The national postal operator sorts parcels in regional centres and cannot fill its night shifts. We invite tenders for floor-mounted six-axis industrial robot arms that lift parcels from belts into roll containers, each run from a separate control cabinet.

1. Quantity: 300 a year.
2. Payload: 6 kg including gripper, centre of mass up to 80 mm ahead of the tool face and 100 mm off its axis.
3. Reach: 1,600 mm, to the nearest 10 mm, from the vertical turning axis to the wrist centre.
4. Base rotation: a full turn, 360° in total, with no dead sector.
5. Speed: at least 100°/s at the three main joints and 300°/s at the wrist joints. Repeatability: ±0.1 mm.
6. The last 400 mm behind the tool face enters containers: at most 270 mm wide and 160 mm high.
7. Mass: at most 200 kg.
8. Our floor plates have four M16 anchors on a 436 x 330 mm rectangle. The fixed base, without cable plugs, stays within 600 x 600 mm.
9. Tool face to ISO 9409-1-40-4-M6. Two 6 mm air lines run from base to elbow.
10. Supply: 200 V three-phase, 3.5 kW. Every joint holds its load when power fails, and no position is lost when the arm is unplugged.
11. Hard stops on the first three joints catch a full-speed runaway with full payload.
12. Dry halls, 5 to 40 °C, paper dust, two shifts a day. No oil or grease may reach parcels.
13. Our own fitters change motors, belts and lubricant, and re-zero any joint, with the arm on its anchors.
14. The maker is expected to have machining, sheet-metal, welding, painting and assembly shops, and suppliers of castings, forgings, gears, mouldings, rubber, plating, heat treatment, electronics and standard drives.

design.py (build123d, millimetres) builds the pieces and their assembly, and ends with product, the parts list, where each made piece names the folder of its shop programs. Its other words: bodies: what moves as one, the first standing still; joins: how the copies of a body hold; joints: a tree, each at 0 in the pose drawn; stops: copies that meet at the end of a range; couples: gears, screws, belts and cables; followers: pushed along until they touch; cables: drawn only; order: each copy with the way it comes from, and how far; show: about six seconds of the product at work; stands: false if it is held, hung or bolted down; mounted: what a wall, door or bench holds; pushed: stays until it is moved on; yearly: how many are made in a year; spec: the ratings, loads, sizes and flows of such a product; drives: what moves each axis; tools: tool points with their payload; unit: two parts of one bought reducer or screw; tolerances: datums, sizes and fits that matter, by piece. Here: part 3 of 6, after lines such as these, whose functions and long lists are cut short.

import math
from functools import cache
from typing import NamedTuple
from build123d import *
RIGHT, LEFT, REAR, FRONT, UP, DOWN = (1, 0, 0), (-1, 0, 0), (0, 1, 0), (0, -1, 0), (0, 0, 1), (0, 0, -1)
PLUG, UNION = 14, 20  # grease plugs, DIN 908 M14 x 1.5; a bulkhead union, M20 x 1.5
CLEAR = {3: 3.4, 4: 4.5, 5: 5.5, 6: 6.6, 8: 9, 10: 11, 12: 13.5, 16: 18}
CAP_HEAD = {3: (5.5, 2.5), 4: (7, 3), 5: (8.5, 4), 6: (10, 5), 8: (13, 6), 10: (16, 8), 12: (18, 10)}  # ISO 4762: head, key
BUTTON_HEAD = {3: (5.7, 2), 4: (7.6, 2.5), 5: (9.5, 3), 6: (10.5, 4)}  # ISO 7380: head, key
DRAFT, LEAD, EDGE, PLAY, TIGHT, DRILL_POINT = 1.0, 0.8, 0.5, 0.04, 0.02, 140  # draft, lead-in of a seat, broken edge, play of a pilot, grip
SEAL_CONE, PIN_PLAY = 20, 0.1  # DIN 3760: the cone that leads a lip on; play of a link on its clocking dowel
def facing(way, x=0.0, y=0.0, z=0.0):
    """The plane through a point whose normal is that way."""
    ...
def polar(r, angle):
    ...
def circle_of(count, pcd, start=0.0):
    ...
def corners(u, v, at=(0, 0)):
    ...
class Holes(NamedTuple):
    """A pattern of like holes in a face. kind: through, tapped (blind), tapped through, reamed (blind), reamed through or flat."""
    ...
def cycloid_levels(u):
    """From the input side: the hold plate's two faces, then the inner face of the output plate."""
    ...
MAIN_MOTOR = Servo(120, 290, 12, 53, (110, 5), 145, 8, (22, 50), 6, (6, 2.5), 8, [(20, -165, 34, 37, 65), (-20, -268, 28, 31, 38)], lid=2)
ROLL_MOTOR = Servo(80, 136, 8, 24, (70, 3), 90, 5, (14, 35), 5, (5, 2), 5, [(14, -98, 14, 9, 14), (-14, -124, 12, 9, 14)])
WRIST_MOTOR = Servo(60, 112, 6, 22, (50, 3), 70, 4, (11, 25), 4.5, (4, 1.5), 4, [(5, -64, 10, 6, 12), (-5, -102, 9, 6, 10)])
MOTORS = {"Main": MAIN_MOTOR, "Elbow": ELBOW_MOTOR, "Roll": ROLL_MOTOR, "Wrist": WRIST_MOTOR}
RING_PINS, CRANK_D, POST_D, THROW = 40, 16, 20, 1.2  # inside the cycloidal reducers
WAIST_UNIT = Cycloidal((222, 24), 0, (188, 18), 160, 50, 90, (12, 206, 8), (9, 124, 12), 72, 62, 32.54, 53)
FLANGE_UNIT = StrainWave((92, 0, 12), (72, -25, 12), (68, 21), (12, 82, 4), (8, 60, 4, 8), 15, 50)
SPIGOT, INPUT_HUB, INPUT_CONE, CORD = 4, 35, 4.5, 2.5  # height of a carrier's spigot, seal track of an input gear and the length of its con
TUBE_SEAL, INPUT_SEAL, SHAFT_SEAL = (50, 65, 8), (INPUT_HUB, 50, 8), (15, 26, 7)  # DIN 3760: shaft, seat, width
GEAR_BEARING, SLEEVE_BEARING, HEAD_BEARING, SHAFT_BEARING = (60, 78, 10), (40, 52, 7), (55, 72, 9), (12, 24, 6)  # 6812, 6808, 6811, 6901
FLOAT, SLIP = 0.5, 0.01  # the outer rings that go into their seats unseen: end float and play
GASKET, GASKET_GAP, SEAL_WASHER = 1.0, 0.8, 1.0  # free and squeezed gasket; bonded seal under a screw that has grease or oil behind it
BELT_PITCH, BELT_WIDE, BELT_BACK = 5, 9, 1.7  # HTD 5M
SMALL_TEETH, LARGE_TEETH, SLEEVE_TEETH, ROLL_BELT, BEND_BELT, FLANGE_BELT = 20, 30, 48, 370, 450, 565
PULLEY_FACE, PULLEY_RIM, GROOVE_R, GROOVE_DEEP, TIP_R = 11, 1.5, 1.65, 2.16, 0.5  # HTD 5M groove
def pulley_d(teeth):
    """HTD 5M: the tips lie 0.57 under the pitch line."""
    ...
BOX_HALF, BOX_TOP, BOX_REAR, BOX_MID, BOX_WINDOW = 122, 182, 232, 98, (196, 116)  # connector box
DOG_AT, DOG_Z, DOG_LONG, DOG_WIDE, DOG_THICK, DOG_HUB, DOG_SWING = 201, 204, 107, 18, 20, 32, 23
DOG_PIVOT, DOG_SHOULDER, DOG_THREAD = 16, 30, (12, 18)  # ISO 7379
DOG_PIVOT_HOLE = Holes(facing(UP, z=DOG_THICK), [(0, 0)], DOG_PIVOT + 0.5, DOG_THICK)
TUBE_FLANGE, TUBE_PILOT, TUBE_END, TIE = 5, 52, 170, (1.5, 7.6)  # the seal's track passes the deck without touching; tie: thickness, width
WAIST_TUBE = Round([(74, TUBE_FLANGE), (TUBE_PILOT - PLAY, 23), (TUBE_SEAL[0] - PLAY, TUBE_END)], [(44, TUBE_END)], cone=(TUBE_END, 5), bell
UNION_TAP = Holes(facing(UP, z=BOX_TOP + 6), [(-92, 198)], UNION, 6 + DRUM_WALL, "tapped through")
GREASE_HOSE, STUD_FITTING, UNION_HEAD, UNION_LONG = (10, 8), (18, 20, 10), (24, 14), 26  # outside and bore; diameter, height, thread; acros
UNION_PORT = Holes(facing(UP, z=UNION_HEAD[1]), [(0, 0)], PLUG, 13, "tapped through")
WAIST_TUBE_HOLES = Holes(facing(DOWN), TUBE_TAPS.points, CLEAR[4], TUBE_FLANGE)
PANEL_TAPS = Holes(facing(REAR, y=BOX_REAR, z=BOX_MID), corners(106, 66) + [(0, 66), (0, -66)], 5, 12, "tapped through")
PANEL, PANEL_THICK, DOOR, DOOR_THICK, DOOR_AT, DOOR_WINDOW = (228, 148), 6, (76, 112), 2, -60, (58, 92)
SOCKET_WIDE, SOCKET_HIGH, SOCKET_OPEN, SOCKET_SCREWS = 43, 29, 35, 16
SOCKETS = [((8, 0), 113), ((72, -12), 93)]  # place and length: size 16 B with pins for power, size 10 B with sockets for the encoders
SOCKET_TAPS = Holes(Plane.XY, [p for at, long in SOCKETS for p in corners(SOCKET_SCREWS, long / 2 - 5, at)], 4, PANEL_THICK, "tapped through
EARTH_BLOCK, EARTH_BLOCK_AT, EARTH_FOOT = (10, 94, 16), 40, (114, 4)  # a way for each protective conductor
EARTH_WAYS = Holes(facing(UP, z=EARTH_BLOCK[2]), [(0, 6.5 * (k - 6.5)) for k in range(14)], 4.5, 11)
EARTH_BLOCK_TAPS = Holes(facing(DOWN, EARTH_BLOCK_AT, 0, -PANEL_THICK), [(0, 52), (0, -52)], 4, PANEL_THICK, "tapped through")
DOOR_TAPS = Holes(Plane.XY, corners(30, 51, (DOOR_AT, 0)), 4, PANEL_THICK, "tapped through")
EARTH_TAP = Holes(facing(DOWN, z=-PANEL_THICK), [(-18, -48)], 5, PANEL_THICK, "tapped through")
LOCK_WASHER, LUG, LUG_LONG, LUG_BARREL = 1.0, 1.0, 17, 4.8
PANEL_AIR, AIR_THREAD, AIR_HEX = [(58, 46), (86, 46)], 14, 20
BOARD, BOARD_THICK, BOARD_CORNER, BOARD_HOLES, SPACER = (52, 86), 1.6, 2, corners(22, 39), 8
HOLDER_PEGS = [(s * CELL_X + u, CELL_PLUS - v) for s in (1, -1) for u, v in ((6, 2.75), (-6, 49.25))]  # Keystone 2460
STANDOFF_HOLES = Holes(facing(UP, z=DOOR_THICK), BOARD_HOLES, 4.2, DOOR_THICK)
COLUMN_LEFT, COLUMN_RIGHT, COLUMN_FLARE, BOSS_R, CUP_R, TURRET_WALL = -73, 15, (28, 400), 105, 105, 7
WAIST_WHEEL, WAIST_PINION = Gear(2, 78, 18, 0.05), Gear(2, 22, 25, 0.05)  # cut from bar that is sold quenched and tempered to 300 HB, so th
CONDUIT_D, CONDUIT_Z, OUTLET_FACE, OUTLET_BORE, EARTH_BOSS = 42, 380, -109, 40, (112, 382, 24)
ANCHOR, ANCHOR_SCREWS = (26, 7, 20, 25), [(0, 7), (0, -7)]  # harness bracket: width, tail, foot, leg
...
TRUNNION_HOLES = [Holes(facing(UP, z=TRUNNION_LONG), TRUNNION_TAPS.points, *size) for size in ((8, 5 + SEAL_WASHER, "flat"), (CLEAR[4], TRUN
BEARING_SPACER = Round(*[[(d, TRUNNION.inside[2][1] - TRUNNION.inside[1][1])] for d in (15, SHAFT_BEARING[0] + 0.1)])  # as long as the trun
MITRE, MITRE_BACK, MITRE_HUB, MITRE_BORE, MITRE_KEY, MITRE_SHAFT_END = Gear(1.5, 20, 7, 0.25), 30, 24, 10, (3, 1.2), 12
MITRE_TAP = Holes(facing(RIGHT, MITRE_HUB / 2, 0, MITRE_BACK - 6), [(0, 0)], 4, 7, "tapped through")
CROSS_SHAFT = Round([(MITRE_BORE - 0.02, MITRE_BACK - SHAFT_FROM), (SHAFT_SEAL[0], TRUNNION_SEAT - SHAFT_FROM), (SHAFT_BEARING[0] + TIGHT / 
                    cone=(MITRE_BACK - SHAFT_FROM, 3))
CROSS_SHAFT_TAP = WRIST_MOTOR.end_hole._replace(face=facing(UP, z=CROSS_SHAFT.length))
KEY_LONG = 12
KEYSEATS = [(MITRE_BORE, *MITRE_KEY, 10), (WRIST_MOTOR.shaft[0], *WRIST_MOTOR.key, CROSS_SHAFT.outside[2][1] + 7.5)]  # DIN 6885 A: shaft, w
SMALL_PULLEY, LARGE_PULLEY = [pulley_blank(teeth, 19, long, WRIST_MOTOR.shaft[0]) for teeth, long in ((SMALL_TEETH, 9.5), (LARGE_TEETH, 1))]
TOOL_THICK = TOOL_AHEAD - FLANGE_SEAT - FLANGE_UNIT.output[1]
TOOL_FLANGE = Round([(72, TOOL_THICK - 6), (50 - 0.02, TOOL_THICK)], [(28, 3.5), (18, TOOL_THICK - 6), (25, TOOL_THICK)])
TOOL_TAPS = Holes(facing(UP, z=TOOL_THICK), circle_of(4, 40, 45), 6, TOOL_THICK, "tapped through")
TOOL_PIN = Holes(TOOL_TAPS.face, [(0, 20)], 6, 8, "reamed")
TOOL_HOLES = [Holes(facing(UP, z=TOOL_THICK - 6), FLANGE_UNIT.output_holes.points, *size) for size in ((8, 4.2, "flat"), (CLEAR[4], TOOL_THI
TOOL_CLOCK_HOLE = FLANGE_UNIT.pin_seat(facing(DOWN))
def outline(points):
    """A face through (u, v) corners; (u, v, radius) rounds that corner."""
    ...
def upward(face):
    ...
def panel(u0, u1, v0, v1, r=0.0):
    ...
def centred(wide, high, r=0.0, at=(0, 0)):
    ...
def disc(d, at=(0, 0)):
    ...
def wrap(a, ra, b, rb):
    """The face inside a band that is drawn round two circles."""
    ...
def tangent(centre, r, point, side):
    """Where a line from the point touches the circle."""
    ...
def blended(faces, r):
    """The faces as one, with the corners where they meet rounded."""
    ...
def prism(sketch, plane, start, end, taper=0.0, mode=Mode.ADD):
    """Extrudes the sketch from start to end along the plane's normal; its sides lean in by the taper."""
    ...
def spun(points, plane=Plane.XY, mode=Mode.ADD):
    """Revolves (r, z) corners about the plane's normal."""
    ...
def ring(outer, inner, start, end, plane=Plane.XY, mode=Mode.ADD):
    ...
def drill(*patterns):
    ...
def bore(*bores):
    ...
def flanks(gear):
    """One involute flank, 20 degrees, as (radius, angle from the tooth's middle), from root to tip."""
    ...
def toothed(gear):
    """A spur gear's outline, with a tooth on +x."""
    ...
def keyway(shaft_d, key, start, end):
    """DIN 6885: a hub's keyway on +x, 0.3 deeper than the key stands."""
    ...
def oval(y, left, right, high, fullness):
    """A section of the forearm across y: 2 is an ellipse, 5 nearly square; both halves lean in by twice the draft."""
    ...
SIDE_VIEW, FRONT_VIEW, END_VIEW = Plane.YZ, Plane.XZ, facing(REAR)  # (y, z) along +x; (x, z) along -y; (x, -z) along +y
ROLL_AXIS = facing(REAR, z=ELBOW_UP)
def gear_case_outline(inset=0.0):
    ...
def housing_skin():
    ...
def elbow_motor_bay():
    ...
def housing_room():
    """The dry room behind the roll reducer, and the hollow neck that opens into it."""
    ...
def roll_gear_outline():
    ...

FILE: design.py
@cache
def roll_gear_room():
    with BuildPart() as room:
        prism(roll_gear_outline(), ROLL_AXIS, BULKHEAD[1], BARREL_REAR + 1)
        prism(panel(*BELT_WINDOW), BELT_COVER_TAPS.face, -BELT_PAD[3] / 2, 1)
    return room.part


def belt_cover_seat():
    return panel(BELT_PAD[0], BELT_PAD[1] + 10, BELT_PAD[2] - 1, BARREL_REAR + 10, 7)


@cache
def elbow_motor_room():
    with BuildPart() as room:
        spun([(0, 1), (35, 1), (35, -18), (52, -24, 4), (52, -58, 6), (0, -58)], ELBOW_MOTOR_BORE.face)
    return room.part


def zero_notch():
    d, r, _ = ZERO_NOTCH
    return wrap((r, 0), d / 2, (BARREL_R + d, 0), d / 2)


def make_elbow_housing():
    with BuildPart() as housing:
        add(housing_skin())
        for room in (housing_room(), roll_gear_room(), elbow_motor_room()):
            add(room, mode=Mode.SUBTRACT)
        prism(elbow_motor_bay(), SIDE_VIEW, ELBOW_MOTOR_SEAT, 90, mode=Mode.SUBTRACT)
        prism(centred(100, 180), TOP_PAD_TAPS.face, 0, 10, mode=Mode.SUBTRACT)
        prism(belt_cover_seat(), BELT_COVER_TAPS.face, 0, 20, mode=Mode.SUBTRACT)
        prism(zero_notch(), ROLL_BORE.face, 0, -ZERO_NOTCH[2], mode=Mode.SUBTRACT)
        bore(ELBOW_BORE, ELBOW_MOTOR_BORE, ROLL_BORE)
        drill(ELBOW_CASE_TAPS, ELBOW_MOTOR_TAPS, ROLL_CASE_TAPS, COVER_TAPS, COVER_DOWELS, TOP_PAD_TAPS, ELBOW_FILL_SEAT, ELBOW_FILL, ELBOW_DRAIN_SEAT, ELBOW_DRAIN, ELBOW_RIB_TAP)
        drill(ELBOW_ZERO_HOLE, BELT_COVER_TAPS)
    return housing.part


# ------------------------------------------------------------------ forearm and wrist
def make_forearm_tube():
    with BuildPart() as tube:
        spun(TUBE_OUTSIDE + (TUBE_ROOT + TUBE_ROOM)[::-1])
        prism(zero_notch(), Plane.XY, 0, ZERO_NOTCH[2], mode=Mode.SUBTRACT)
        drill(ROOT_HOLES, ROOT_PIN_HOLE, TIP_TAPS, TIP_PIN_HOLE)
    return tube.part


def cheek_outline(r=FORK_R):
    return wrap((0, 0), r, (FORK_LONG, 0), r)


@cache
def fork_skin():
    with BuildPart() as skin:
        prism(cheek_outline(), SIDE_VIEW, FORK_LEFT, FORK_RIGHT)
        gap = panel(-FORK_GAP, FORK_GAP, -2 * FORK_R, FORK_CROTCH - 1, 6)
        for way in (1, -1):
            prism(gap, Plane.XY, 0, way * (FORK_R + 1), -DRAFT, Mode.SUBTRACT)
        loft([oval(*row) for row in FORK_TAPER])
        ring(2 * FORK_NECK_R, 0, FORK_REAR - 2 * FORK_FLANGE, FORK_REAR, END_VIEW)
    return skin.part


def motor_window(y):
    return blended([centred(MOTOR_WINDOW, MOTOR_WINDOW, 0, (y, 0)), centred(PLUG_NOTCH[0], 2 * PLUG_NOTCH[1], 0, (y, 0))], 3)


@cache
def fork_room():
    with BuildPart() as room:
        left, right, high, corner = FORK_ROOM
        start, end = FORK_THROAT[0][1], FORK_THROAT[-1][1]
        prism(cheek_outline(FORK_R - FORK_WALL + 0.5), SIDE_VIEW, FORK_LEFT, FORK_RIGHT)
        loft([oval(y, x0 + FORK_WALL, x1 - FORK_WALL, z - FORK_WALL, fullness) for y, x0, x1, z, fullness in FORK_TAPER])
        ring(2 * FORK_NECK_R, 0, FORK_THROAT[-2][1], end + 1, END_VIEW)
        prism(panel(left, right, -high, high, corner), END_VIEW, start, FORK_REAR, mode=Mode.INTERSECT)
        spun([(0, start), *FORK_THROAT, (0, end)], END_VIEW, Mode.INTERSECT)
        for taps in HATCH_TAPS:
            prism(centred(HATCH[0] + 8, HATCH[1] + 8, HATCH[2]), taps.face, -HATCH_FRAME, 3, mode=Mode.SUBTRACT)
            prism(centred(*HATCH_WINDOW), taps.face, -HATCH_FRAME - 1, 3)
        ring(HAND_HOLE, 0, FORK_CROTCH - 2, start + 1, END_VIEW)
        for x0, x1, y in ((FORK_LEFT - 1, -60, BEND_MOTOR_AT), (55, FORK_RIGHT + 1, FLANGE_MOTOR_AT)):
            prism(motor_window(y), SIDE_VIEW, x0, x1)
    return room.part


def hatch_seat():
    return centred(HATCH[0] + 1, HATCH[1] + 1, HATCH[2])


def make_wrist_fork():
    with BuildPart() as fork:
        add(fork_skin())
        add(fork_room(), mode=Mode.SUBTRACT)
        prism(cheek_outline(BELT_ROOM[0]), SIDE_VIEW, FORK_LEFT, BEND_MOTOR_SEAT, mode=Mode.SUBTRACT)
        for taps in HATCH_TAPS:
            prism(hatch_seat(), taps.face, 0, 5, mode=Mode.SUBTRACT)
        bore(BEND_BORE, CHEEK_BORE, FORK_BORE)
        drill(BEND_CASE_TAPS, *PLATE_TAPS, *LID_TAPS, *HATCH_TAPS, FORK_HOLES, FORK_PIN_HOLE, FORK_ANCHOR_TAPS, FORK_EARTH_TAP, GAUGE_SEAT, GAUGE_TAP)
    return fork.part


@cache
def head_skin():
    with BuildPart() as skin:
        spun([(0, -HEAD_HALF), (FORK_R - 2, -HEAD_HALF), (FORK_R, 2 - HEAD_HALF), (FORK_R, HEAD_HALF - 2), (FORK_R - 2, HEAD_HALF), (30, HEAD_HALF), (30, HEAD_BOSS), (0, HEAD_BOSS)], facing(RIGHT))
        spun([(0, 0), (NOSE_R - 1, 0), (NOSE_R - 1, 72, 3), (NOSE_TIP_R, 77, 2), (NOSE_TIP_R, NOSE_END - 1), (NOSE_TIP_R - 1, NOSE_END), (0, NOSE_END)], facing(FRONT))
    return skin.part


@cache
def head_room():
    left, right, r = HEAD_OUTPUT + HEAD_WALL + 2, TRUNNION_SEAT - HEAD_WALL, FORK_R - 6
    with BuildPart() as room:
        spun([(0, left), (34, left), (44, left - 14, 4), (44, 7 - HEAD_HALF, 3), (r, 7 - HEAD_HALF, 3), (r, HEAD_HALF - 7, 3), (34, HEAD_HALF - 7, 3), (34, right, 3), (0, right)], facing(RIGHT))
        ring(2 * NOSE_TIP_R - 6, 0, FLANGE_SEAT + FLANGE_UNIT.body[1] - 1, NOSE_END, facing(FRONT), Mode.SUBTRACT)
        for taps in OIL_TAPS:
            ring(2 * PLUG, 0, -taps.depth, 1, taps.face, Mode.SUBTRACT)
    return room.part

def make_wrist_head():
    with BuildPart() as head:
        add(head_skin())
        add(head_room(), mode=Mode.SUBTRACT)
        bore(HEAD_LEFT_BORE, HEAD_RIGHT_BORE, NOSE_BORE)
        drill(HEAD_ACCESS, HEAD_HOLES, HEAD_PIN_HOLE, TRUNNION_TAPS, NOSE_TAPS, *OIL_SEATS, *OIL_TAPS)
        vee = outline([(-GAUGE_NOTCH, 0), (GAUGE_NOTCH, 0), (0, GAUGE_NOTCH)])
        prism(vee, Plane((-HEAD_HALF, 0, 0), Vector(RIGHT).cross(GAUGE_OUT), GAUGE_OUT), HEAD_LEFT_BORE.steps[0][0] / 2 - 2, FORK_R + 1, mode=Mode.SUBTRACT)
        prism(panel(-ZERO_SLOT[0] / 2, ZERO_SLOT[0] / 2, NOSE_BORE.steps[0][0] / 2 - 2, NOSE_TIP_R + 1), NOSE_BORE.face, 0, -ZERO_SLOT[1], mode=Mode.SUBTRACT)
    return head.part


def lid_dome(lid, wall):
    depth, edge, lean = lid
    with BuildPart() as dome:
        prism(cheek_outline(FORK_R - wall), Plane.XY, 0, depth - wall, lean)
        fillet(dome.faces().sort_by(Axis.Z)[-1].edges(), edge - wall)
    return dome.part


@cache
def lid_casting(lid):
    with BuildPart() as room:
        add(lid_dome(lid, LID_WALL))
        for p in LID_POINTS:
            prism(disc(19, p), Plane.XY, 0, lid[0], -2 * DRAFT, Mode.SUBTRACT)
    with BuildPart() as casting:
        add(lid_dome(lid, 0))
        add(room.part, mode=Mode.SUBTRACT)
    return casting.part


def wrist_cover(lid):
    with BuildPart() as cover:
        add(lid_casting(lid))
        drill(LID_SEATS, LID_HOLES)
    return cover.part


def make_left_wrist_cover():
    return wrist_cover(LEFT_LID)


def make_right_wrist_cover():
    return wrist_cover(RIGHT_LID)


# ------------------------------------------------------------------ gears, shafts and pulleys
def turned(blank, *holes):
    with BuildPart() as part:
        spun(blank.profile())
        drill(*holes)
    return part.part


def spur(blank, gear, *holes, key=None):
    with BuildPart() as part:
        spun(blank.profile())
        drill(*holes)
        if key:
            keyway(blank.inside[0][0], key, 0, blank.length)
        prism(toothed(gear), Plane.XY, -1, blank.length + 1, mode=Mode.INTERSECT)
    return part.part


def make_centre_gear():
    return spur(CENTRE_GEAR, WAIST_WHEEL, *CENTRE_GEAR_HOLES)


def make_waist_pinion():
    return spur(WAIST_PINION_BLANK, WAIST_PINION, key=MAIN_MOTOR.key)


def make_waist_tube():
    return turned(WAIST_TUBE, WAIST_TUBE_HOLES)


def make_roll_sleeve():
    return turned(ROLL_SLEEVE, SLEEVE_HOLES, SLEEVE_PULLEY_TAPS)


def make_trunnion():
    with BuildPart() as trunnion:
        spun(TRUNNION.profile())
        ring(HEAD_BEARING[0], *TRUNNION_GROOVE, mode=Mode.SUBTRACT)
        drill(*TRUNNION_HOLES)
    return trunnion.part


def make_bearing_spacer():
    return turned(BEARING_SPACER)


def make_tool_flange():
    wide, _, r = ZERO_SLOT
    with BuildPart() as flange:
        spun(TOOL_FLANGE.profile())
        prism(wrap((0, r), wide / 2, (0, r + wide), wide / 2), Plane.XY, 0, TOOL_THICK, mode=Mode.SUBTRACT)
        drill(TOOL_TAPS, TOOL_PIN, *TOOL_HOLES, TOOL_CLOCK_HOLE)
    return flange.part


def key_outline(wide, long):
    """DIN 6885 A, along v."""
    return wrap((0, (wide - long) / 2), wide / 2, (0, (long - wide) / 2), wide / 2)


def make_cross_shaft():
    with BuildPart() as shaft:
        spun(CROSS_SHAFT.profile())
        drill(CROSS_SHAFT_TAP)
        for d, wide, proud, middle in KEYSEATS:
            prism(key_outline(wide, KEY_LONG), facing(RIGHT, z=middle), d / 2 + proud - wide, d, mode=Mode.SUBTRACT)
    return shaft.part


def groove_centres(teeth):
    """Of an HTD 5M groove on +x: the centre of its root, and of the tip's radius on its +y side, which runs out just over the rim."""
    root, tip, apart = pulley_d(teeth) / 2 - GROOVE_DEEP + GROOVE_R, pulley_d(teeth) / 2 - TIP_R + 0.03, GROOVE_R + TIP_R
    return Vector(root, 0), Vector(*polar(tip, math.degrees(math.acos((root**2 + tip**2 - apart**2) / (2 * root * tip)))))


def groove(teeth):
    root, tip = groove_centres(teeth)
    out, inward = tip.normalized(), (root - tip).normalized()
    upper = [tip + out * 2, tip + out * TIP_R, tip + (out + inward).normalized() * TIP_R, tip + inward * TIP_R]
    lower = [Vector(p.X, -p.Y) for p in upper]
    edges = [e for side in (upper, lower) for e in (Edge.make_line(*side[:2]), Edge.make_three_point_arc(*side[1:]))]
    return upward(Face(Wire([*edges, Edge.make_three_point_arc(upper[3], root - (GROOVE_R, 0), lower[3]), Edge.make_line(upper[0], lower[0])])))


def pulley(blank, teeth, *holes, key=None):
    with BuildPart() as part:
        spun(blank.profile())
        with BuildSketch(Plane.XY.offset(blank.length)):
            with PolarLocations(0, teeth):
                add(groove(teeth))
        extrude(amount=-PULLEY_FACE, mode=Mode.SUBTRACT)
        drill(*holes)
        if key:
            keyway(blank.inside[0][0], key, 0, blank.length)
    return part.part


def make_small_pulley():
    return pulley(SMALL_PULLEY, SMALL_TEETH, key=WRIST_MOTOR.key)


def make_large_pulley():
    return pulley(LARGE_PULLEY, LARGE_TEETH, key=WRIST_MOTOR.key)


def make_roll_pulley():
    return pulley(ROLL_PULLEY, LARGE_TEETH, key=ROLL_MOTOR.key)


def make_sleeve_pulley():
    return pulley(SLEEVE_PULLEY, SLEEVE_TEETH, SLEEVE_PULLEY_HOLES)


def cover_window():
    return centred(*COVER_WINDOW, (ROLL_MOTOR_AT, 0))


def gear_cover_outline():
    return gear_case_outline(0.3)


def dowel_slot():
    first, second = [Vector(*p) for p in COVER_DOWELS.points]
    along, r = (second - first).normalized() * DOWEL_SLOT[0] / 2, COVER_DOWEL_HOLE.d / 2
    return wrap(tuple(second - along), r, tuple(second + along), r)


def make_gear_cover():
    with BuildPart() as cover:
        prism(gear_cover_outline(), Plane.XY, 0, COVER_THICK)
        bore(COVER_BORE)
        prism(cover_window(), Plane.XY, 0, COVER_THICK, mode=Mode.SUBTRACT)
        prism(dowel_slot(), Plane.XY, 0, DOWEL_SLOT[1], mode=Mode.SUBTRACT)
        drill(COVER_HOLES, COVER_DOWEL_HOLE, ROLL_PLATE_TAPS, GUARD_TAPS, GUARD_ANCHOR_TAPS, CABLE_BOX_TAPS, SERVICE_TAPS, COVER_EARTH_TAP)
    return cover.part


# ------------------------------------------------------------------ sheet pieces and gaskets
def plate(sketch, thick, *cuts, taps=(), top=False):
    """A flat piece on z = 0, or with top under it."""
    start = -thick * top
    with BuildPart() as part:
        prism(sketch, Plane.XY, start, start + thick)
        add([prism(cut, Plane.XY, start, start + thick, mode=Mode.PRIVATE) for cut in cuts], mode=Mode.SUBTRACT)
        drill(*taps)
    return part.part


def discs(d, points):
    return [disc(d, p) for p in points]


def make_connector_panel():
    windows = [centred(SOCKET_OPEN, long - 28, 3, at) for at, long in SOCKETS] + [centred(*DOOR_WINDOW, 3, (DOOR_AT, 0))]
    return plate(centred(*PANEL, 6), PANEL_THICK, *windows, *discs(CLEAR[5], PANEL_TAPS.points), *discs(AIR_THREAD + 0.3, PANEL_AIR), taps=(SOCKET_TAPS, DOOR_TAPS, EARTH_TAP, EARTH_BLOCK_TAPS), top=True)


def make_panel_gasket():
    return plate(centred(*PANEL, 6), GASKET, centred(*BOX_WINDOW, 10), *discs(CLEAR[5], PANEL_TAPS.points))


def make_cover_gasket():
    return plate(cheek_outline(), GASKET, cheek_outline(BELT_ROOM[0] + 1), *discs(CLEAR[4], LID_POINTS))


def make_socket_cover():
    return plate(centred(*HATCH), HATCH_THICK, *discs(CLEAR[4], HATCH_TAPS[0].points))


def make_socket_cover_gasket():
    return plate(centred(*HATCH), GASKET, centred(*HATCH_WINDOW), *discs(CLEAR[4], HATCH_TAPS[0].points))


def make_belt_cover():
    return plate(panel(BELT_PAD[0] + EDGE, BELT_PAD[1], BELT_PAD[2], BARREL_REAR - EDGE, 7), BELT_COVER_THICK, *discs(CLEAR[4], BELT_COVER_TAPS.points))


def make_battery_door():
    return plate(centred(*DOOR, 4), DOOR_THICK, *discs(CLEAR[4], [(u - DOOR_AT, v) for u, v in DOOR_TAPS.points]), taps=[STANDOFF_HOLES])


def make_battery_board():
    return plate(centred(*BOARD, BOARD_CORNER), BOARD_THICK, *discs(3.2, BOARD_HOLES), *discs(2.65, HOLDER_PEGS))


def dog_outline():
    return blended([wrap((0, 0), DOG_WIDE / 2, (0, -DOG_LONG), DOG_WIDE / 2), disc(DOG_HUB)], 10)


def make_stop_dog():
    with BuildPart() as dog:
        prism(dog_outline(), Plane.XY, 0, DOG_THICK)
        drill(DOG_PIVOT_HOLE)
    return dog.part


def make_guide_plate():
    left, right, wide = GUIDE_PLATE
    clamp = [(CLAMP_AT + u, -v) for u, v in CLAMP_FOOT_TAPS.points]
    return plate(panel(left, right, -wide / 2, wide / 2, 5), GUIDE_THICK, *discs(CLEAR[6], [p for p in DISC_RIB_TAPS.points if p[0] < 0]), *discs(CLEAR[5], clamp))


def make_service_plate():
    u, v, d = SERVICE_HOLE
    left, right, top, foot = SERVICE_PLATE
    sketch = outline([(right, top, 3), (right, foot, 3), (left, foot, 3), (left, -top, 3), (left - 20, -top, 3), (left - 20, top, 3)])
    return plate(sketch, SERVICE_THICK, disc(d, (u, v)), *discs(AIR_THREAD + 0.3, SERVICE_AIR), *discs(CLEAR[5], SERVICE_TAPS.points), taps=[SERVICE_FIXINGS])


MOTOR_PLATE_TAPS = Holes(facing(DOWN), WRIST_MOTOR.points, WRIST_MOTOR.screw, MOTOR_PLATE[2], "tapped through")


def sliding_plate(size, slots, screw, m, taps):
    """A motor's plate, with slots to tension its belt."""
    slots = [wrap((u - PLATE_SLIDE / 2, v), CLEAR[screw] / 2, (u + PLATE_SLIDE / 2, v), CLEAR[screw] / 2) for u, v in corners(*slots)]
    return plate(centred(*size[:2], 4), size[2], disc(m.pilot[0] + 0.3), *slots, taps=[taps])


def make_motor_plate():
    return sliding_plate(MOTOR_PLATE, PLATE_SLOTS, PLATE_TAPS[0].d, WRIST_MOTOR, MOTOR_PLATE_TAPS)


def make_roll_motor_plate():
    return sliding_plate(ROLL_PLATE, ROLL_PLATE_SLOTS, ROLL_PLATE_TAPS.d, ROLL_MOTOR, ROLL_MOTOR_TAPS)


def make_small_pulley_rim():
    return plate(disc(SMALL_PULLEY.outside[1][0]), PULLEY_RIM, disc(CLEAR[4]))


def make_large_pulley_rim():
    return plate(disc(LARGE_PULLEY.outside[1][0]), PULLEY_RIM, disc(CLEAR[4]))


def leg_plane(foot, angle):
    """The underside of a bent strip's leg, from the corner of the bend."""
    return Plane((0, foot, 0), x_dir=RIGHT, z_dir=(0, *polar(1, 90 + angle)))


def bent_strip(wide, tail, foot, leg, angle, foot_holes, leg_holes=()):
    """A strip that lies on z = 0 from y = -tail to foot, and is bent up there."""
    tip, up = Vector(foot, 0) + polar(leg, angle), Vector(*polar(SHEET, 90 + angle))
    inner = (foot - SHEET * math.tan(math.radians(angle / 2)), SHEET, SHEET_R)
    with BuildPart() as strip:
        prism(outline([(-tail, 0), (foot, 0, SHEET_R + SHEET), (tip.X, tip.Y), ((tip + up).X, (tip + up).Y), inner, (-tail, SHEET)]), SIDE_VIEW, -wide / 2, wide / 2)
        for plane, holes in ((Plane.XY, foot_holes), (leg_plane(foot, angle), leg_holes)):
            for hole in holes:
                prism(hole, plane, -1, SHEET + 1, mode=Mode.SUBTRACT)
    return strip.part


HOLDER_SLOTS = [wrap(*[size for turn in HOLDER_TURNS for size in (tuple(Vector(*polar(v, -turn)) + (0, HOLDER_AT))[:2], CLEAR[5] / 2)]) for _, v in HOLDER_TAPS.points]
BRACKET_STRIP = (*BRACKET, BRACKET_ANGLE, discs(CLEAR[6], BRACKET_TAPS[0].points), HOLDER_SLOTS)
ANCHOR_STRIP = (*ANCHOR, 90, discs(CLEAR[4], [(v, u) for u, v in ANCHOR_SCREWS]))


def make_harness_bracket():
    return bent_strip(*ANCHOR_STRIP)


def make_conduit_bracket():
    return bent_strip(*BRACKET_STRIP)


def pointer_outline():
    tip, heel, foot, under, top = POINTER
    return outline([(COLUMN_LEFT, foot), (heel, foot), (heel - 3, top, 1), (tip, top, 1), (tip, under, 1), (COLUMN_LEFT, under, 5)])


def make_zero_pointer():
    half = (POINTER_WIDE - SLIP) / 2
    with BuildPart() as pointer:
        prism(pointer_outline(), FRONT_VIEW, -half, half)
        drill(*POINTER_HOLES, POINTER_ZERO_HOLE)
    return pointer.part


# ------------------------------------------------------------------ conduit guides and buffers
CLAMP_HOLES = [Holes(facing(REAR, y=CLAMP[1]), [(u, -v) for u, v in CLAMP_TAPS.points], *size) for size in ((11, 16, "flat"), (CLEAR[6], CLAMP[1]))]


def clamp_outline():
    return upward(panel(0, CLAMP[1], 0, CLAMP[2], 1).cut(disc(CLAMP_BORE, (0, CONDUIT_Z - CLAMP_FOOT))).faces()[0])


def clamp_half(*holes):
    with BuildPart() as half:
        prism(clamp_outline(), SIDE_VIEW, -CLAMP[0] / 2, CLAMP[0] / 2)
        drill(*holes)
    return half.part


def make_clamp_base():
    return clamp_half(CLAMP_TAPS, CLAMP_FOOT_TAPS)


def make_clamp_cap():
    return clamp_half(*CLAMP_HOLES)


def outlet_outline():
    deep, wide, foot, top = OUTLET
    return panel(-wide / 2, wide / 2, CONDUIT_Z - top, CONDUIT_Z - foot, 4)


def make_outlet_block():
    with BuildPart() as block:
        prism(outlet_outline(), Plane.XY, 0, OUTLET[0])
        fillet(block.faces().sort_by(Axis.Z)[-1].edges(), OUTLET_EDGE)
        bore(OUTLET_SEAT)
        drill(*OUTLET_HOLES)
    return block.part


def cable_box_body(wall):
    left, right, half, deep = CABLE_BOX
    with BuildPart() as body:
        prism(panel(left + wall, right - wall, wall - half, half - wall, 12 - wall), Plane.XY, 0, deep - wall, DRAFT)
        fillet(body.faces().sort_by(Axis.Z)[-1].edges(), 6 - wall)
    return body.part


@cache
def cable_box_moulding():
    half = CABLE_BOX[2]
    with BuildPart() as box:
        add(cable_box_body(0))
        for u, w in CABLE_BOX_TAPS.points:
            prism(wrap((u, w), 7, (u, math.copysign(half - 6, w)), 9), Plane.XY, 0, EAR, DRAFT)
        add(cable_box_body(CABLE_BOX_WALL), mode=Mode.SUBTRACT)
        prism(disc(BOX_CLIP_BOSS, BOX_CLIP_HOLE.points[0]), BOX_CLIP_HOLE.face, -BOX_CLIP_HOLE.depth, -1, -DRAFT)
        prism(disc(BOX_CLIP_HOLE.d, BOX_CLIP_HOLE.points[0]), BOX_CLIP_HOLE.face, 0, -BOX_CLIP_HOLE.depth, -DRAFT, Mode.SUBTRACT)
        drill(Holes(facing(UP, z=EAR), CABLE_BOX_TAPS.points, CLEAR[4], EAR))
    return box.part


def make_cable_box():
    with BuildPart() as box:
        add(cable_box_moulding())
        drill(INLET_HOLE, *CABLE_BOX_OUTLETS)
    return box.part


def guard_bore():
    """The cable guard's inside as (r, z), from its tip to its mouth."""
    outside, inside, long, flange, thick = GUARD
    return [(inside / 2 - long * math.tan(math.radians(0.6 * DRAFT)), thick - long), (inside / 2, thick, 2.5)]


def make_cable_guard():
    (outside, inside, long, flange, thick), (tip, mouth) = GUARD, guard_bore()
    with BuildPart() as guard:
        spun([tip, (tip[0] + (outside - inside) / 2, tip[1]), (outside / 2, 0, EDGE), (flange / 2, 0), (flange / 2, thick), mouth])
        drill(Holes(facing(UP, z=thick), GUARD_TAPS.points + GUARD_ANCHOR_TAPS.points, CLEAR[4], thick))
    return guard.part


def make_buffer():
    with BuildPart() as buffer:
        prism(centred(*BUFFER[:2], 3), Plane.XY, 0, BUFFER[2], 2 * DRAFT)
        fillet(buffer.faces().sort_by(Axis.Z)[-1].edges(), 1.5)
        for p in BUFFER_SCREWS:
            prism(disc(10.5, p), Plane.XY, BUFFER_GRIP, BUFFER[2], -2 * DRAFT, Mode.SUBTRACT)
            prism(disc(BUFFER_SLEEVE[0] - SLEEVE_GRIP, p), Plane.XY, 0, BUFFER_GRIP, -DRAFT, Mode.SUBTRACT)
    return buffer.part


# ------------------------------------------------------------------ bought: servo motors
def motor_bore(m):
    """The round room inside a motor's housing."""
    return m.frame - 2 * (m.frame // 12) - 4


def motor_bays(m):
    """Where the stator, the brake and the encoder lie: (from, to) each."""
    brake = m.cap - m.length + 4
    return (brake + m.length * 0.17 + 2, -m.flange - 6), (brake, brake + m.length * 0.17), (4 - m.length, brake - 6)


@cache
def motor_housing(m_name):
    m = MOTORS[m_name]
    half, notch, seam = m.frame / 2, m.points[0][0] - CAP_HEAD[m.screw][0] / 2 - 2, m.cap - m.length
    quarter = [(half, notch - 4, 2), (notch + 3, notch + 0.5, 2), (notch + 0.5, notch + 3, 2), (notch - 4, half, 2)]
    section = outline([(u * c - v * s, u * s + v * c, r) for c, s in ((1, 0), (0, 1), (-1, 0), (0, -1)) for u, v, r in quarter])
    with BuildPart() as housing:
        prism(centred(m.frame, m.frame, m.frame / 16), Plane.XY, -m.flange, 0)
        prism(section, Plane.XY, seam + 0.6, -m.flange)
        prism(section, Plane.XY, -m.length, seam - 0.6)
        for view in (SIDE_VIEW, FRONT_VIEW):
            prism(outline([(half, -m.length, m.edge), (half, 1), (-half, 1), (-half, -m.length, m.edge)]), view, -m.frame, m.frame, mode=Mode.INTERSECT)
        if m.lid:
            spun([(0, -m.length), (0.8 * half, -m.length), (0.5 * half, -m.length - m.lid), (0, -m.length - m.lid)])
        ring(motor_bore(m) + 5, 0, seam - 1, seam + 1)
        spun([(0, 0), ((m.pilot[0] - PLAY) / 2, 0), ((m.pilot[0] - PLAY) / 2, m.pilot[1] - EDGE), (m.pilot[0] / 2 - 1, m.pilot[1]), (0, m.pilot[1])])
        for x, z, d, out, long in m.plugs:
            if m.hoods:
                prism(centred(m.hoods, d), facing(REAR, x, 0, z), half - 1, half + 1.7 * out, 14)
                ring(out, 0, 0, long, facing(UP, x, half + out, z))
            else:
                ring(d, 0, half - 1, half + out + d / 2 - 0.5, facing(REAR, x, 0, z))
                ring(d - 1.5, 0, 0, long, facing(UP, x, half + out, z))
                prism(centred(d + 2, d + 2, 2), facing(REAR, x, 0, z), half - 1, half + 2)
        stator, brake, encoder = motor_bays(m)
        ring(motor_bore(m), 0, brake[0], stator[1] + 2, mode=Mode.SUBTRACT)
        ring(motor_bore(m) * 0.7, 0, encoder[0], encoder[1] + 2, mode=Mode.SUBTRACT)
        ring(m.shaft[0] + 4.1, 0, encoder[1], m.pilot[1], mode=Mode.SUBTRACT)
        drill(Holes(facing(UP), m.points, CLEAR[m.screw], m.flange))
    return housing.part


@cache
def motor_stator(m_name):
    m = MOTORS[m_name]
    (start, end), r, turn = motor_bays(m)[0], motor_bore(m) / 2, m.frame / 10
    with BuildPart() as stator:
        spun([(r * 0.64, start + turn), (r * 0.68, start + turn), (r * 0.68, start, 2), (r * 0.92, start, 2), (r * 0.92, start + turn), (r, start + turn),
              (r, end - turn), (r * 0.92, end - turn), (r * 0.92, end, 2), (r * 0.68, end, 2), (r * 0.68, end - turn), (r * 0.64, end - turn)])
    return stator.part


@cache
def motor_rotor(m_name):
    m = MOTORS[m_name]
    (stator, _, encoder), (d, long) = motor_bays(m), m.shaft
    with BuildPart() as rotor:
        spun([(0, encoder[0] + 3), (d / 4, encoder[0] + 3), (d / 4, encoder[1] + 0.1), (d / 2 + 2, encoder[1] + 0.1), (d / 2 + 2, m.shoulder), (d / 2 - 0.01, m.shoulder), (d / 2 - 0.01, long - EDGE), (d / 2 - EDGE, long), (0, long)])
        ring(motor_bore(m) * 0.64 - 1.2, 0, stator[0] + m.frame / 10, stator[1] - m.frame / 10)
        ring(d + 10, 0, stator[1] - 2, stator[1] + 1.9)
        prism(key_outline(m.key[0] - 0.02, long - m.shoulder - 4), facing(RIGHT, z=(long + m.shoulder) / 2), d / 4, d / 2 + m.key[1])
        drill(m.end_hole)
    return rotor.part


@cache
def motor_brake(m_name):
    m = MOTORS[m_name]
    (start, end), r, hole = motor_bays(m)[1], motor_bore(m) / 2, m.shaft[0] / 2 + 2.5
    with BuildPart() as brake:
        spun([(hole, start), (r, start), (r, end - 7), (r * 0.75, end - 7), (r * 0.75, end - 4), (r * 0.95, end - 4), (r * 0.95, end), (hole, end)])
    return brake.part


@cache
def motor_encoder(m_name):
    m = MOTORS[m_name]
    (start, end), r = motor_bays(m)[2], motor_bore(m) * 0.35
    with BuildPart() as encoder:
        spun([(0, start), (r * 0.8, start), (r * 0.8, end - 3), (r, end - 3), (r, end), (m.shaft[0] / 4 + 0.1, end), (m.shaft[0] / 4 + 0.1, start + 2), (0, start + 2)])
    return encoder.part

# ------------------------------------------------------------------ bought: cycloidal reducers
def cycloidal_case(u):
    (back, hold, plate_from), r, pilot, (flange, thick) = cycloid_levels(u), u.carrier / 2, (u.pilot[0] - PLAY) / 2, u.flange
    nose = [(pilot, thick), (pilot, u.height - 2)] if u.bore else []
    with BuildPart() as case:
        spun([(r + 1, back), (pilot - LEAD, back), (pilot, back + LEAD), (pilot, -9.4), (pilot - 0.8 * CORD, -9.4), (pilot - 0.8 * CORD, -6), (pilot, -6), (pilot, 0), (flange / 2 - 1, 0), (flange / 2, 1),
              (flange / 2, thick - 1), (flange / 2 - 1, thick), *nose, (r + 0.1, u.height - 2), (r + 0.1, plate_from + 12), (r + 1, plate_from + 12)])
        with BuildSketch(Plane.XY.offset(hold + 0.5)):
            with PolarLocations(r + 1.5, RING_PINS):
                Circle(2.5)
        extrude(amount=plate_from - hold - 1)
        top = facing(UP, z=thick)
        drill(Holes(top, u.case_points, CLEAR[u.case_screws[2]], thick), *[Holes(top, u.case_points, CAP_HEAD[u.case_screws[2]][0] + 1, u.sunk)] * bool(u.sunk))
    return case.part


def cycloidal_bearing(u):
    with BuildPart() as bearing:
        spun([(u.carrier / 2 - 5.95, 0), (u.carrier / 2 + 1, 0), (u.carrier / 2 + 1, 11.9), (u.carrier / 2 - 5.95, 11.9)])
    return bearing.part


def cycloidal_carrier(u):
    (back, hold, plate_from), r, spigot = cycloid_levels(u), u.carrier / 2, (u.spigot - PLAY) / 2
    tube = TUBE_SEAL[0] / 2
    middle = [(tube + 0.1, u.height + SPIGOT), (tube + 0.1, u.height - 4), (tube + 0.8 * CORD, u.height - 4), (tube + 0.8 * CORD, u.height - 7.4), (tube + 0.1, u.height - 7.4), (tube + 0.1, plate_from)] if u.bore else [(0, u.height + SPIGOT), (0, plate_from)]
    with BuildPart() as carrier:
        spun([(u.sun_d / 2 + 0.05, back), (r, back), (r, back + 2), (r - 6, back + 2), (r - 6, hold), (u.sun_d / 2 + 0.05, hold)])
        for p in circle_of(3, 2 * u.crank_r, 60):
            prism(disc(POST_D, p), Plane.XY, hold, plate_from)
        spun([(r - 6, plate_from), (r - 6, plate_from + 12), (r, plate_from + 12), (r, u.height), (spigot, u.height), (spigot, u.height + SPIGOT - EDGE), (spigot - EDGE, u.height + SPIGOT), *middle])
        drill(Holes(facing(DOWN, z=back), circle_of(3, 2 * u.crank_r), CRANK_D, plate_from - back + 4), u.carrier_holes, u.pin_hole, u.grease_way)
    return carrier.part


def cycloid_disc(u):
    """One lobe fewer than the ring has pins; drawn clear of them."""
    lobes = RING_PINS - 1
    rim = [Vector(0, THROW) + polar(u.carrier / 2 - 3.6 + THROW * math.cos(math.pi * k / 2), 90 * k / lobes) for k in range(4 * lobes)]
    edges = [Edge.make_three_point_arc(rim[k - 1], rim[k], rim[k + 1]) for k in range(0, 4 * lobes, 2)]
    holes = discs(CRANK_D + 5, [(a, b + THROW) for a, b in circle_of(3, 2 * u.crank_r)]) + discs(POST_D + 4, circle_of(3, 2 * u.crank_r, 60))
    return plate(upward(Face(Wire(edges))), 10, disc(u.sun_d + 4), *holes)


def cycloidal_crank(u):
    back, hold, plate_from = cycloid_levels(u)
    with BuildPart() as crank:
        ring(CRANK_D, 0, back - 3, plate_from + 4)
        ring(2 * u.crank_r - u.sun_d - 1, 0, back - 11, back - 2)
        for way, start in ((1, hold + 1), (-1, hold + 12)):
            prism(disc(CRANK_D + 5, (0, way * THROW)), Plane.XY, start, start + 10)
    return crank.part


def input_gear(u, m, motor_z):
    """Supplied with the reducer; it is bored for the motor's shaft, and its seal track has a cone that leads the lip on."""
    back, end = cycloid_levels(u)[0], motor_z + m.shoulder
    cone = [(INPUT_HUB / 2 - INPUT_CONE * math.tan(math.radians(SEAL_CONE)), back - 12), (INPUT_HUB / 2, back - 12 - INPUT_CONE, 2)]
    with BuildPart() as gear:
        spun([(CLEAR[m.end_screw] / 2, back + 13), (u.sun_d / 2, back + 13), (u.sun_d / 2, back - 12), *cone, (INPUT_HUB / 2, end + 2), (INPUT_HUB / 2 - 1, end), (m.shaft[0] / 2 + EDGE, end),
              (m.shaft[0] / 2, end + EDGE), (m.shaft[0] / 2, motor_z + m.shaft[1] + 2), (CLEAR[m.end_screw] / 2, motor_z + m.shaft[1] + 2)])
        keyway(m.shaft[0], m.key, end, motor_z + m.shaft[1] + 2)
    return gear.part


def make_waist_sun():
    u, top, spigot = WAIST_UNIT, CENTRE_GEAR_TAPS.face.origin.Z, (CENTRE_GEAR.inside[0][0] - PLAY) / 2
    with BuildPart() as sun:
        spun([(u.bore / 2, top - SPIGOT), (spigot, top - SPIGOT), (spigot, top), (45, top), (45, top + CENTRE_GEAR_TAPS.depth), (u.sun_d / 2 - 2, top + CENTRE_GEAR_TAPS.depth), (u.sun_d / 2 - 2, -31),
              (u.sun_d / 2, -31), (u.sun_d / 2, 13 - u.pilot[1]), (u.bore / 2, 13 - u.pilot[1])])
        drill(CENTRE_GEAR_TAPS)
    return sun.part


# ------------------------------------------------------------------ bought: strain wave gear units
def wave_levels(u):
    """Radius of the flexspline, then its mouth, the hub's inner face and the case's end."""
    return u.body[0] / 2 - 8, u.body[1] + 7, u.body[2] - 11, u.body[2]


def wave_case(u, o_ring_groove=False):
    (flex, mouth, hub, end), r, (flange, start, stop) = wave_levels(u), (u.body[0] - PLAY) / 2, u.flange
    with BuildPart() as case:
        spun([(u.shaft_d / 2 + 0.05, u.body[1]), (r - EDGE, u.body[1]), (r, u.body[1] + EDGE), (r, end - EDGE), (r - EDGE, end), (flex + 3, end), (flex + 3, mouth + 10), (flex + 0.3, mouth + 10),
              (flex + 0.3, mouth), (flex + 3, mouth), (flex + 3, mouth - 1), (u.shaft_d / 2 + 0.05, mouth - 1)])
        spun([(r - 2, start), (flange / 2 - EDGE, start), (flange / 2, start + EDGE), (flange / 2, stop - EDGE), (flange / 2 - EDGE, stop), (r - 2, stop)])
        drill(Holes(facing(UP, z=stop), u.case_points, CLEAR[u.case_screws[2]], stop - start))
        if o_ring_groove:
            ring(u.body[0], 2 * r - 1.6 * CORD, -9.4, -6, mode=Mode.SUBTRACT)
    return case.part


def wave_bearing(u):
    flex, mouth, hub, end = wave_levels(u)
    with BuildPart() as bearing:
        ring(2 * flex + 6, 2 * flex - 5.9, hub + 2.05, end)
    return bearing.part


def wave_output(u, spigot=0):
    (flex, mouth, hub, end), r, top = wave_levels(u), (u.output[0] - PLAY) / 2, u.output[1]
    nose = [((spigot - PLAY) / 2, top), ((spigot - PLAY) / 2, top + 3), (0, top + 3)] if spigot else [(u.bore / 2, top)]
    with BuildPart() as output:
        spun([(flex - 0.8, mouth), (flex, mouth), (flex, hub + 2), (flex - 3, hub + 2), (flex - 3, end + 0.05), (r, end + 0.05 if r < flex + 3 else end + 1), (r, top - EDGE), (r - EDGE, top), *nose, (u.bore / 2, hub), (flex - 0.8, hub)])
        drill(u.output_holes, u.pin_hole)
    return output.part


def wave_generator(u, shoulder, shaft=(0, 0), key=None, end_hole=None):
    flex, mouth, hub, end = wave_levels(u)
    with BuildPart() as generator:
        ring(u.shaft_d, 0, shoulder, hub - 1)
        ring(2 * flex - 1.8, 0, mouth + 1, min(mouth + 10, hub - 1))
        ring(u.shaft_d + 6, 0, mouth - 0.9, mouth + 1)
        if u.bore:
            ring(SLEEVE_FLANGE[0], 0, shoulder, shoulder + SLEEVE_TAPS.depth)
            ring(ROLL_SLEEVE.inside[0][0] - PLAY, 0, shoulder - SPIGOT, shoulder)
            ring(u.bore, 0, shoulder - SPIGOT, hub, mode=Mode.SUBTRACT)
            drill(SLEEVE_TAPS)
        else:
            ring(shaft[0] - 0.02, 0, shoulder - shaft[1], shoulder)
            prism(key_outline(key[0] - 0.02, 10), facing(RIGHT, z=shoulder - 6.5), shaft[0] / 4, shaft[0] / 2 + key[1])
            drill(*[end_hole] * bool(end_hole))
    return generator.part


# ------------------------------------------------------------------ bought: standard parts
def socket(key, top, deep):
    prism(outline(circle_of(6, key / math.cos(math.radians(30)))), Plane.XY, top - deep, top, mode=Mode.SUBTRACT)


def shank(d, long):
    return [(0, -long), (d / 2 - 0.5, -long), (d / 2, 0.5 - long), (d / 2, 0)]


@cache
def cap_screw(d, long):
    head, key = CAP_HEAD[d]
    with BuildPart() as screw:
        spun([*shank(d, long), (head / 2, 0), (head / 2, 0.9 * d), (head / 2 - 0.09 * d, d), (0, d)])
        socket(key, d, 0.55 * d)
    return screw.part


@cache
def button_screw(d, long):
    (head, key), high = BUTTON_HEAD[d], 0.55 * d
    with BuildPart() as screw:
        spun([*shank(d, long), (head / 2, 0), (head / 2, 0.15 * high), (0.45 * head, 0.4 * high), (0.65 * key, high), (0, high)])
        socket(key, high, 0.6 * high)
    return screw.part


def make_set_screw():
    with BuildPart() as screw:
        spun([*shank(4, 5), (0, 0)])
        socket(2, 0, 2)
    return screw.part


def make_shoulder_screw():
    """ISO 7379, 16 f9 x 30, M12."""
    r, long = (DOG_PIVOT - PLAY) / 2, DOG_SHOULDER
    with BuildPart() as screw:
        spun([*shank(*DOG_THREAD), (r, 0), (r, long), (12, long), (12, long + 10), (11, long + 11), (0, long + 11)])
        socket(8, long + 11, 6)
    return screw.part


def make_grease_plug():
    """DIN 908, on its sealing ring."""
    with BuildPart() as plug:
        spun([*shank(PLUG, 10.5), (9, 0), (9, 1.5), (9.5, 1.5), (9.5, 4.2), (9.2, 4.5), (0, 4.5)])
        socket(6, 4.5, 7)
    return plug.part


def make_gauge_cartridge():
    with BuildPart() as cartridge:
        spun([(0, -GAUGE_PIN), (EDGE, -GAUGE_PIN), (1.5, 1 - GAUGE_PIN), (1.5, -5), *shank(6, 5)[1:], (6, 0), (6, 10), (5, 10), (5, 16), (3, 16), (3, 12), (0, 12)])
    return cartridge.part


def dowel(d, long):
    with BuildPart() as pin:
        spun([(0, 0), (0.4 * d, 0), (d / 2, 0.1 * d), (d / 2, long - 0.1 * d), (0.4 * d, long), (0, long)])
    return pin.part


def collar(outer, inner, thick):
    with BuildPart() as part:
        ring(outer, inner, 0, thick)
    return part.part


def parallel_key(wide):
    with BuildPart() as key:
        prism(key_outline(wide, KEY_LONG), Plane.XY, -wide, 0)
    return key.part


def o_ring(bore_d, cord=CORD):
    with BuildPart() as seal:
        Torus((bore_d + cord) / 2, cord / 2)
    return seal.part


def lip_seal(size):
    shaft, seat, wide = size[0] / 2, size[1] / 2, size[2]
    with BuildPart() as seal:
        spun([(seat, 0), (seat, wide), (seat - 2, wide), (seat - 2, 2), (shaft + 3, 2), (shaft + 2.5, wide - 1), (shaft + 0.6, wide - 1), (shaft - 0.15, wide - 3), (shaft + 0.8, 2), (shaft + 0.8, 0)])
    return seal.part


def inner_ring(size):
    r, outer, wide = size[0] / 2, size[0] / 2 + (1.9 if size[0] < 20 else 2.3), size[2]
    with BuildPart() as part:
        spun([(r, 0.3), (r + 0.3, 0), (outer, 0), (outer, wide), (r + 0.3, wide), (r, wide - 0.3)])
    return part.part


def outer_ring(size):
    inner, r, wide = size[0] / 2 + (1.95 if size[0] < 20 else 2.35), size[1] / 2, size[2]
    with BuildPart() as part:
        spun([(inner, 0.3), (r - 1.8, 0.3), (r - 1.8, 0), (r - 0.3, 0), (r, 0.3), (r, wide - 0.3), (r - 0.3, wide), (r - 1.8, wide), (r - 1.8, wide - 0.3), (inner, wide - 0.3)])
    return part.part


def make_mitre_gear():
    """A stock straight mitre gear, with its apex at the origin; the teeth are those of the spur gear on its back cone."""
    m, r, root2 = MITRE.module, MITRE.pitch_r, math.sqrt(2)
    virtual, toe = MITRE._replace(teeth=MITRE.teeth * root2, backlash=MITRE.backlash / 2), 1 - MITRE.width / (r * root2)
    on_cone = lambda q, a: Vector(*polar(q / root2, a * root2), r - (q - virtual.pitch_r) / root2)
    flank = flanks(virtual)
    flank = [(flank[0][0] - 0.4, flank[0][1])] + flank[-5:]
    heel = Wire.make_polygon([on_cone(q, -a) for q, a in flank] + [on_cone(q, a) for q, a in flank[::-1]])
    flat = Plane((r, 0, r), z_dir=(1, 0, 1))
    points = [Vector(v) * (flat.origin.dot(flat.z_dir) / Vector(v).dot(flat.z_dir)) for v in [e.position_at(0) for e in heel.order_edges()]]
    tooth = Solid.make_loft([Wire.make_polygon([p * f for p in points]) for f in (1, toe)], ruled=True)
    root = on_cone(flanks(virtual)[0][0], 0)
    with BuildPart() as gear:
        spun([(MITRE_BORE / 2, root.Z * toe + 0.6), (root.X * toe - 0.6, root.Z * toe + 0.6), (root.X * toe, root.Z * toe), (root.X, root.Z), (MITRE_HUB / 2, root.Z + root.X - MITRE_HUB / 2), (MITRE_HUB / 2, MITRE_BACK), (MITRE_BORE / 2, MITRE_BACK)])
        with PolarLocations(0, MITRE.teeth):
            add(tooth)
        keyway(MITRE_BORE, MITRE_KEY, 0, MITRE_BACK)
        drill(MITRE_TAP)
    return gear.part


def timing_belt(first, second, apart):
    """The belt's back lies on the tips of both pulleys; its teeth are left off"""
    a, b = pulley_d(first) / 2, pulley_d(second) / 2
    return plate(wrap((0, 0), a + BELT_BACK, (apart, 0), b + BELT_BACK), BELT_WIDE, wrap((0, 0), a, (apart, 0), b))


def make_conduit_holder():
    outside, wide, high = HOLDER
    axis = facing(RIGHT, z=high)
    with BuildPart() as holder:
        prism(centred(wide, outside - 10, 2), Plane.XY, 0, 13)
        ring(outside - 3, 0, -wide / 2, wide / 2, axis)
        for x in (-wide / 2, -2, wide / 2 - 4):
            ring(outside, 0, x, x + 4, axis)
        ring(CONDUIT_D + 0.2, 0, -wide, wide, axis, Mode.SUBTRACT)
        drill(HOLDER_TAPS)
    return holder.part


def bulkhead_socket(long, pins=(), holes=()):
    """Housing and insert; pins: (diameter, places) of a male insert, holes: the places of a female one."""
    wide, high, face = SOCKET_WIDE, SOCKET_HIGH, 12 if pins else 22
    with BuildPart() as housing:
        prism(centred(wide, long, 4), Plane.XY, 0, 4)
        prism(centred(wide, long - 20, 5), Plane.XY, 4, high)
        prism(centred(wide - 7, long - 27, 2), Plane.XY, 12, high, mode=Mode.SUBTRACT)
        prism(centred(SOCKET_OPEN - 2, long - 36, 2), Plane.XY, -12, face)
        for way in (1, -1):
            ring(5, 0, wide / 2 - 1, wide / 2 + 3, facing((way, 0, 0), z=high - 9))
        add([prism(disc(d, p), Plane.XY, face, high - 6, mode=Mode.PRIVATE) for d, places in pins for p in places]) if pins else drill(Holes(facing(UP, z=face), holes, 2.4, 8))
        drill(Holes(facing(UP, z=4), corners(SOCKET_SCREWS, long / 2 - 5), CLEAR[4], 4))
    return housing.part


def make_power_socket():
    """Three modules of 3 x 40 A and 4 x 10 A, and one of 12 x 10 A."""
    large, small = [(u, v - 3) for v in (-27, -9, 9) for u in (-9, 0, 9)], [(u, v) for v in (-22, -4, 14, 22, 27, 32) for u in (-9, -3, 3, 9)]
    return bulkhead_socket(SOCKETS[0][1], pins=((4, large), (1.6, small)))


def make_encoder_socket():
    return bulkhead_socket(SOCKETS[1][1], holes=[(4.6 * u - 11.5, v) for u in range(6) for v in range(-21, 22, 7)])


def make_earth_block():
    wide, long, high = EARTH_BLOCK
    with BuildPart() as block:
        prism(centred(wide, EARTH_FOOT[0]), Plane.XY, 0, EARTH_FOOT[1])
        prism(centred(wide, long), Plane.XY, 0, high)
        for _, v in EARTH_WAYS.points:
            ring(5.5, 0, wide / 2, wide / 2 + 3, facing(LEFT, 0, v, high - 5))
        drill(EARTH_WAYS, Holes(facing(UP, z=EARTH_FOOT[1]), EARTH_BLOCK_TAPS.points, CLEAR[4], EARTH_FOOT[1]))
    return block.part


def lined_clip(size):
    """With its tab under z = 0."""
    axis, half = facing(REAR, z=-size.r), size.wide / 2
    with BuildPart() as clip:
        ring(2 * size.r, 0, -half, half, axis)
        prism(panel(-size.reach - 9, 0, -half, half), Plane.XY, -size.tab, 0)
        if size.nut:
            prism(disc(11, size.hole.points[0]), Plane.XY, -size.hole.depth, 0)
        ring(size.bore, 0, -size.wide, size.wide, axis, Mode.SUBTRACT)
        drill(size.hole)
    return clip.part


def make_grease_hose_fitting():
    d, high, long = STUD_FITTING
    with BuildPart() as fitting:
        spun([*shank(PLUG, long), (d / 2, 0), (d / 2, high - 3), (d / 2 - 3, high - 3), (d / 2 - 3, high - 1.5), (d / 2 - 1, high - 1.5), (d / 2 - 1, high), (0, high)])
        ring(GREASE_HOSE[1], 0, -long, high, mode=Mode.SUBTRACT)
        socket(GREASE_HOSE[1], 0, long)
    return fitting.part


def make_grease_union():
    with BuildPart() as union:
        prism(outline(circle_of(6, UNION_HEAD[0] / math.cos(math.radians(30)))), Plane.XY, 0, UNION_HEAD[1])
        ring(UNION, 0, -UNION_TAP.depth, 0)
        ring(STUD_FITTING[0] - 1, 0, -UNION_LONG, 0)
        ring(GREASE_HOSE[1], 0, -UNION_LONG, UNION_HEAD[1], mode=Mode.SUBTRACT)
        drill(UNION_PORT)
    return union.part


def make_air_fitting():
    with BuildPart() as fitting:
        prism(outline(circle_of(6, AIR_HEX / math.cos(math.radians(30)))), Plane.XY, 0, 6)
        ring(AIR_THREAD, 0, -16, 0)
        spun([(0, 6), (9, 6), (9, 9), (5, 9), (5, 11), (7, 11), (7, 12.5), (0, 12.5)])
        ring(6, 0, -16, 13, mode=Mode.SUBTRACT)
    return fitting.part


def make_air_fitting_nut():
    return plate(outline(circle_of(6, 17 / math.cos(math.radians(30)))), 4, disc(AIR_THREAD))


def bracket_tie(bundle):
    """Round a bundle on the z axis and the leg of a harness bracket on +x."""
    (r, leg), half = bundle, ANCHOR[0] / 2
    start = tangent((0, 0), r, (leg, half), 1)
    side = [start, (leg, half), (leg + SHEET, half)]
    round_part = Edge.make_three_point_arc(start, (-r, 0), (start[0], -start[1]))
    inner = upward(Face(Wire([round_part, *Wire.make_polygon(side + [(u, -v) for u, v in side[::-1]], close=False).edges()])))
    return plate(upward(Face(inner.outer_wire().offset_2d(TIE[0]))), TIE[1], inner)


def make_conduit_fitting():
    (thread, long, body, high, bore_d), (neck, r, angle) = FITTING, FITTING_BEND
    with BuildPart() as fitting:
        spun([(bore_d / 2, -long), (thread / 2, -long), (thread / 2, 0), (body / 2, 0), (body / 2, neck), (bore_d / 2, neck)])
        revolve(Pos(0, 0, neck) * disc(thread).cut(disc(bore_d)).faces()[0], Axis((0, r, neck), LEFT), angle)
        spun([(bore_d / 2, 0), (body / 2, 0), (body / 2, high - 1), (body / 2 - 1, high), (CONDUIT_D / 2 + 0.3, high), (CONDUIT_D / 2 + 0.3, 4), (bore_d / 2, 4)], Plane(FITTING_SOCKET))
    return fitting.part


def make_conduit_nut():
    return plate(outline(circle_of(6, FITTING[2] / math.cos(math.radians(30)), 30)), 7, disc(FITTING[0]))


def make_earth_lug():
    with BuildPart() as lug:
        prism(wrap((0, 0), 5, (0, 9), 2.5), Plane.XY, 0, LUG)
        ring(LUG_BARREL, 0, 9, LUG_LONG, facing(REAR, z=LUG_BARREL / 2 + 0.2))
        ring(5.3, 0, 0, LUG, mode=Mode.SUBTRACT)
    return lug.part
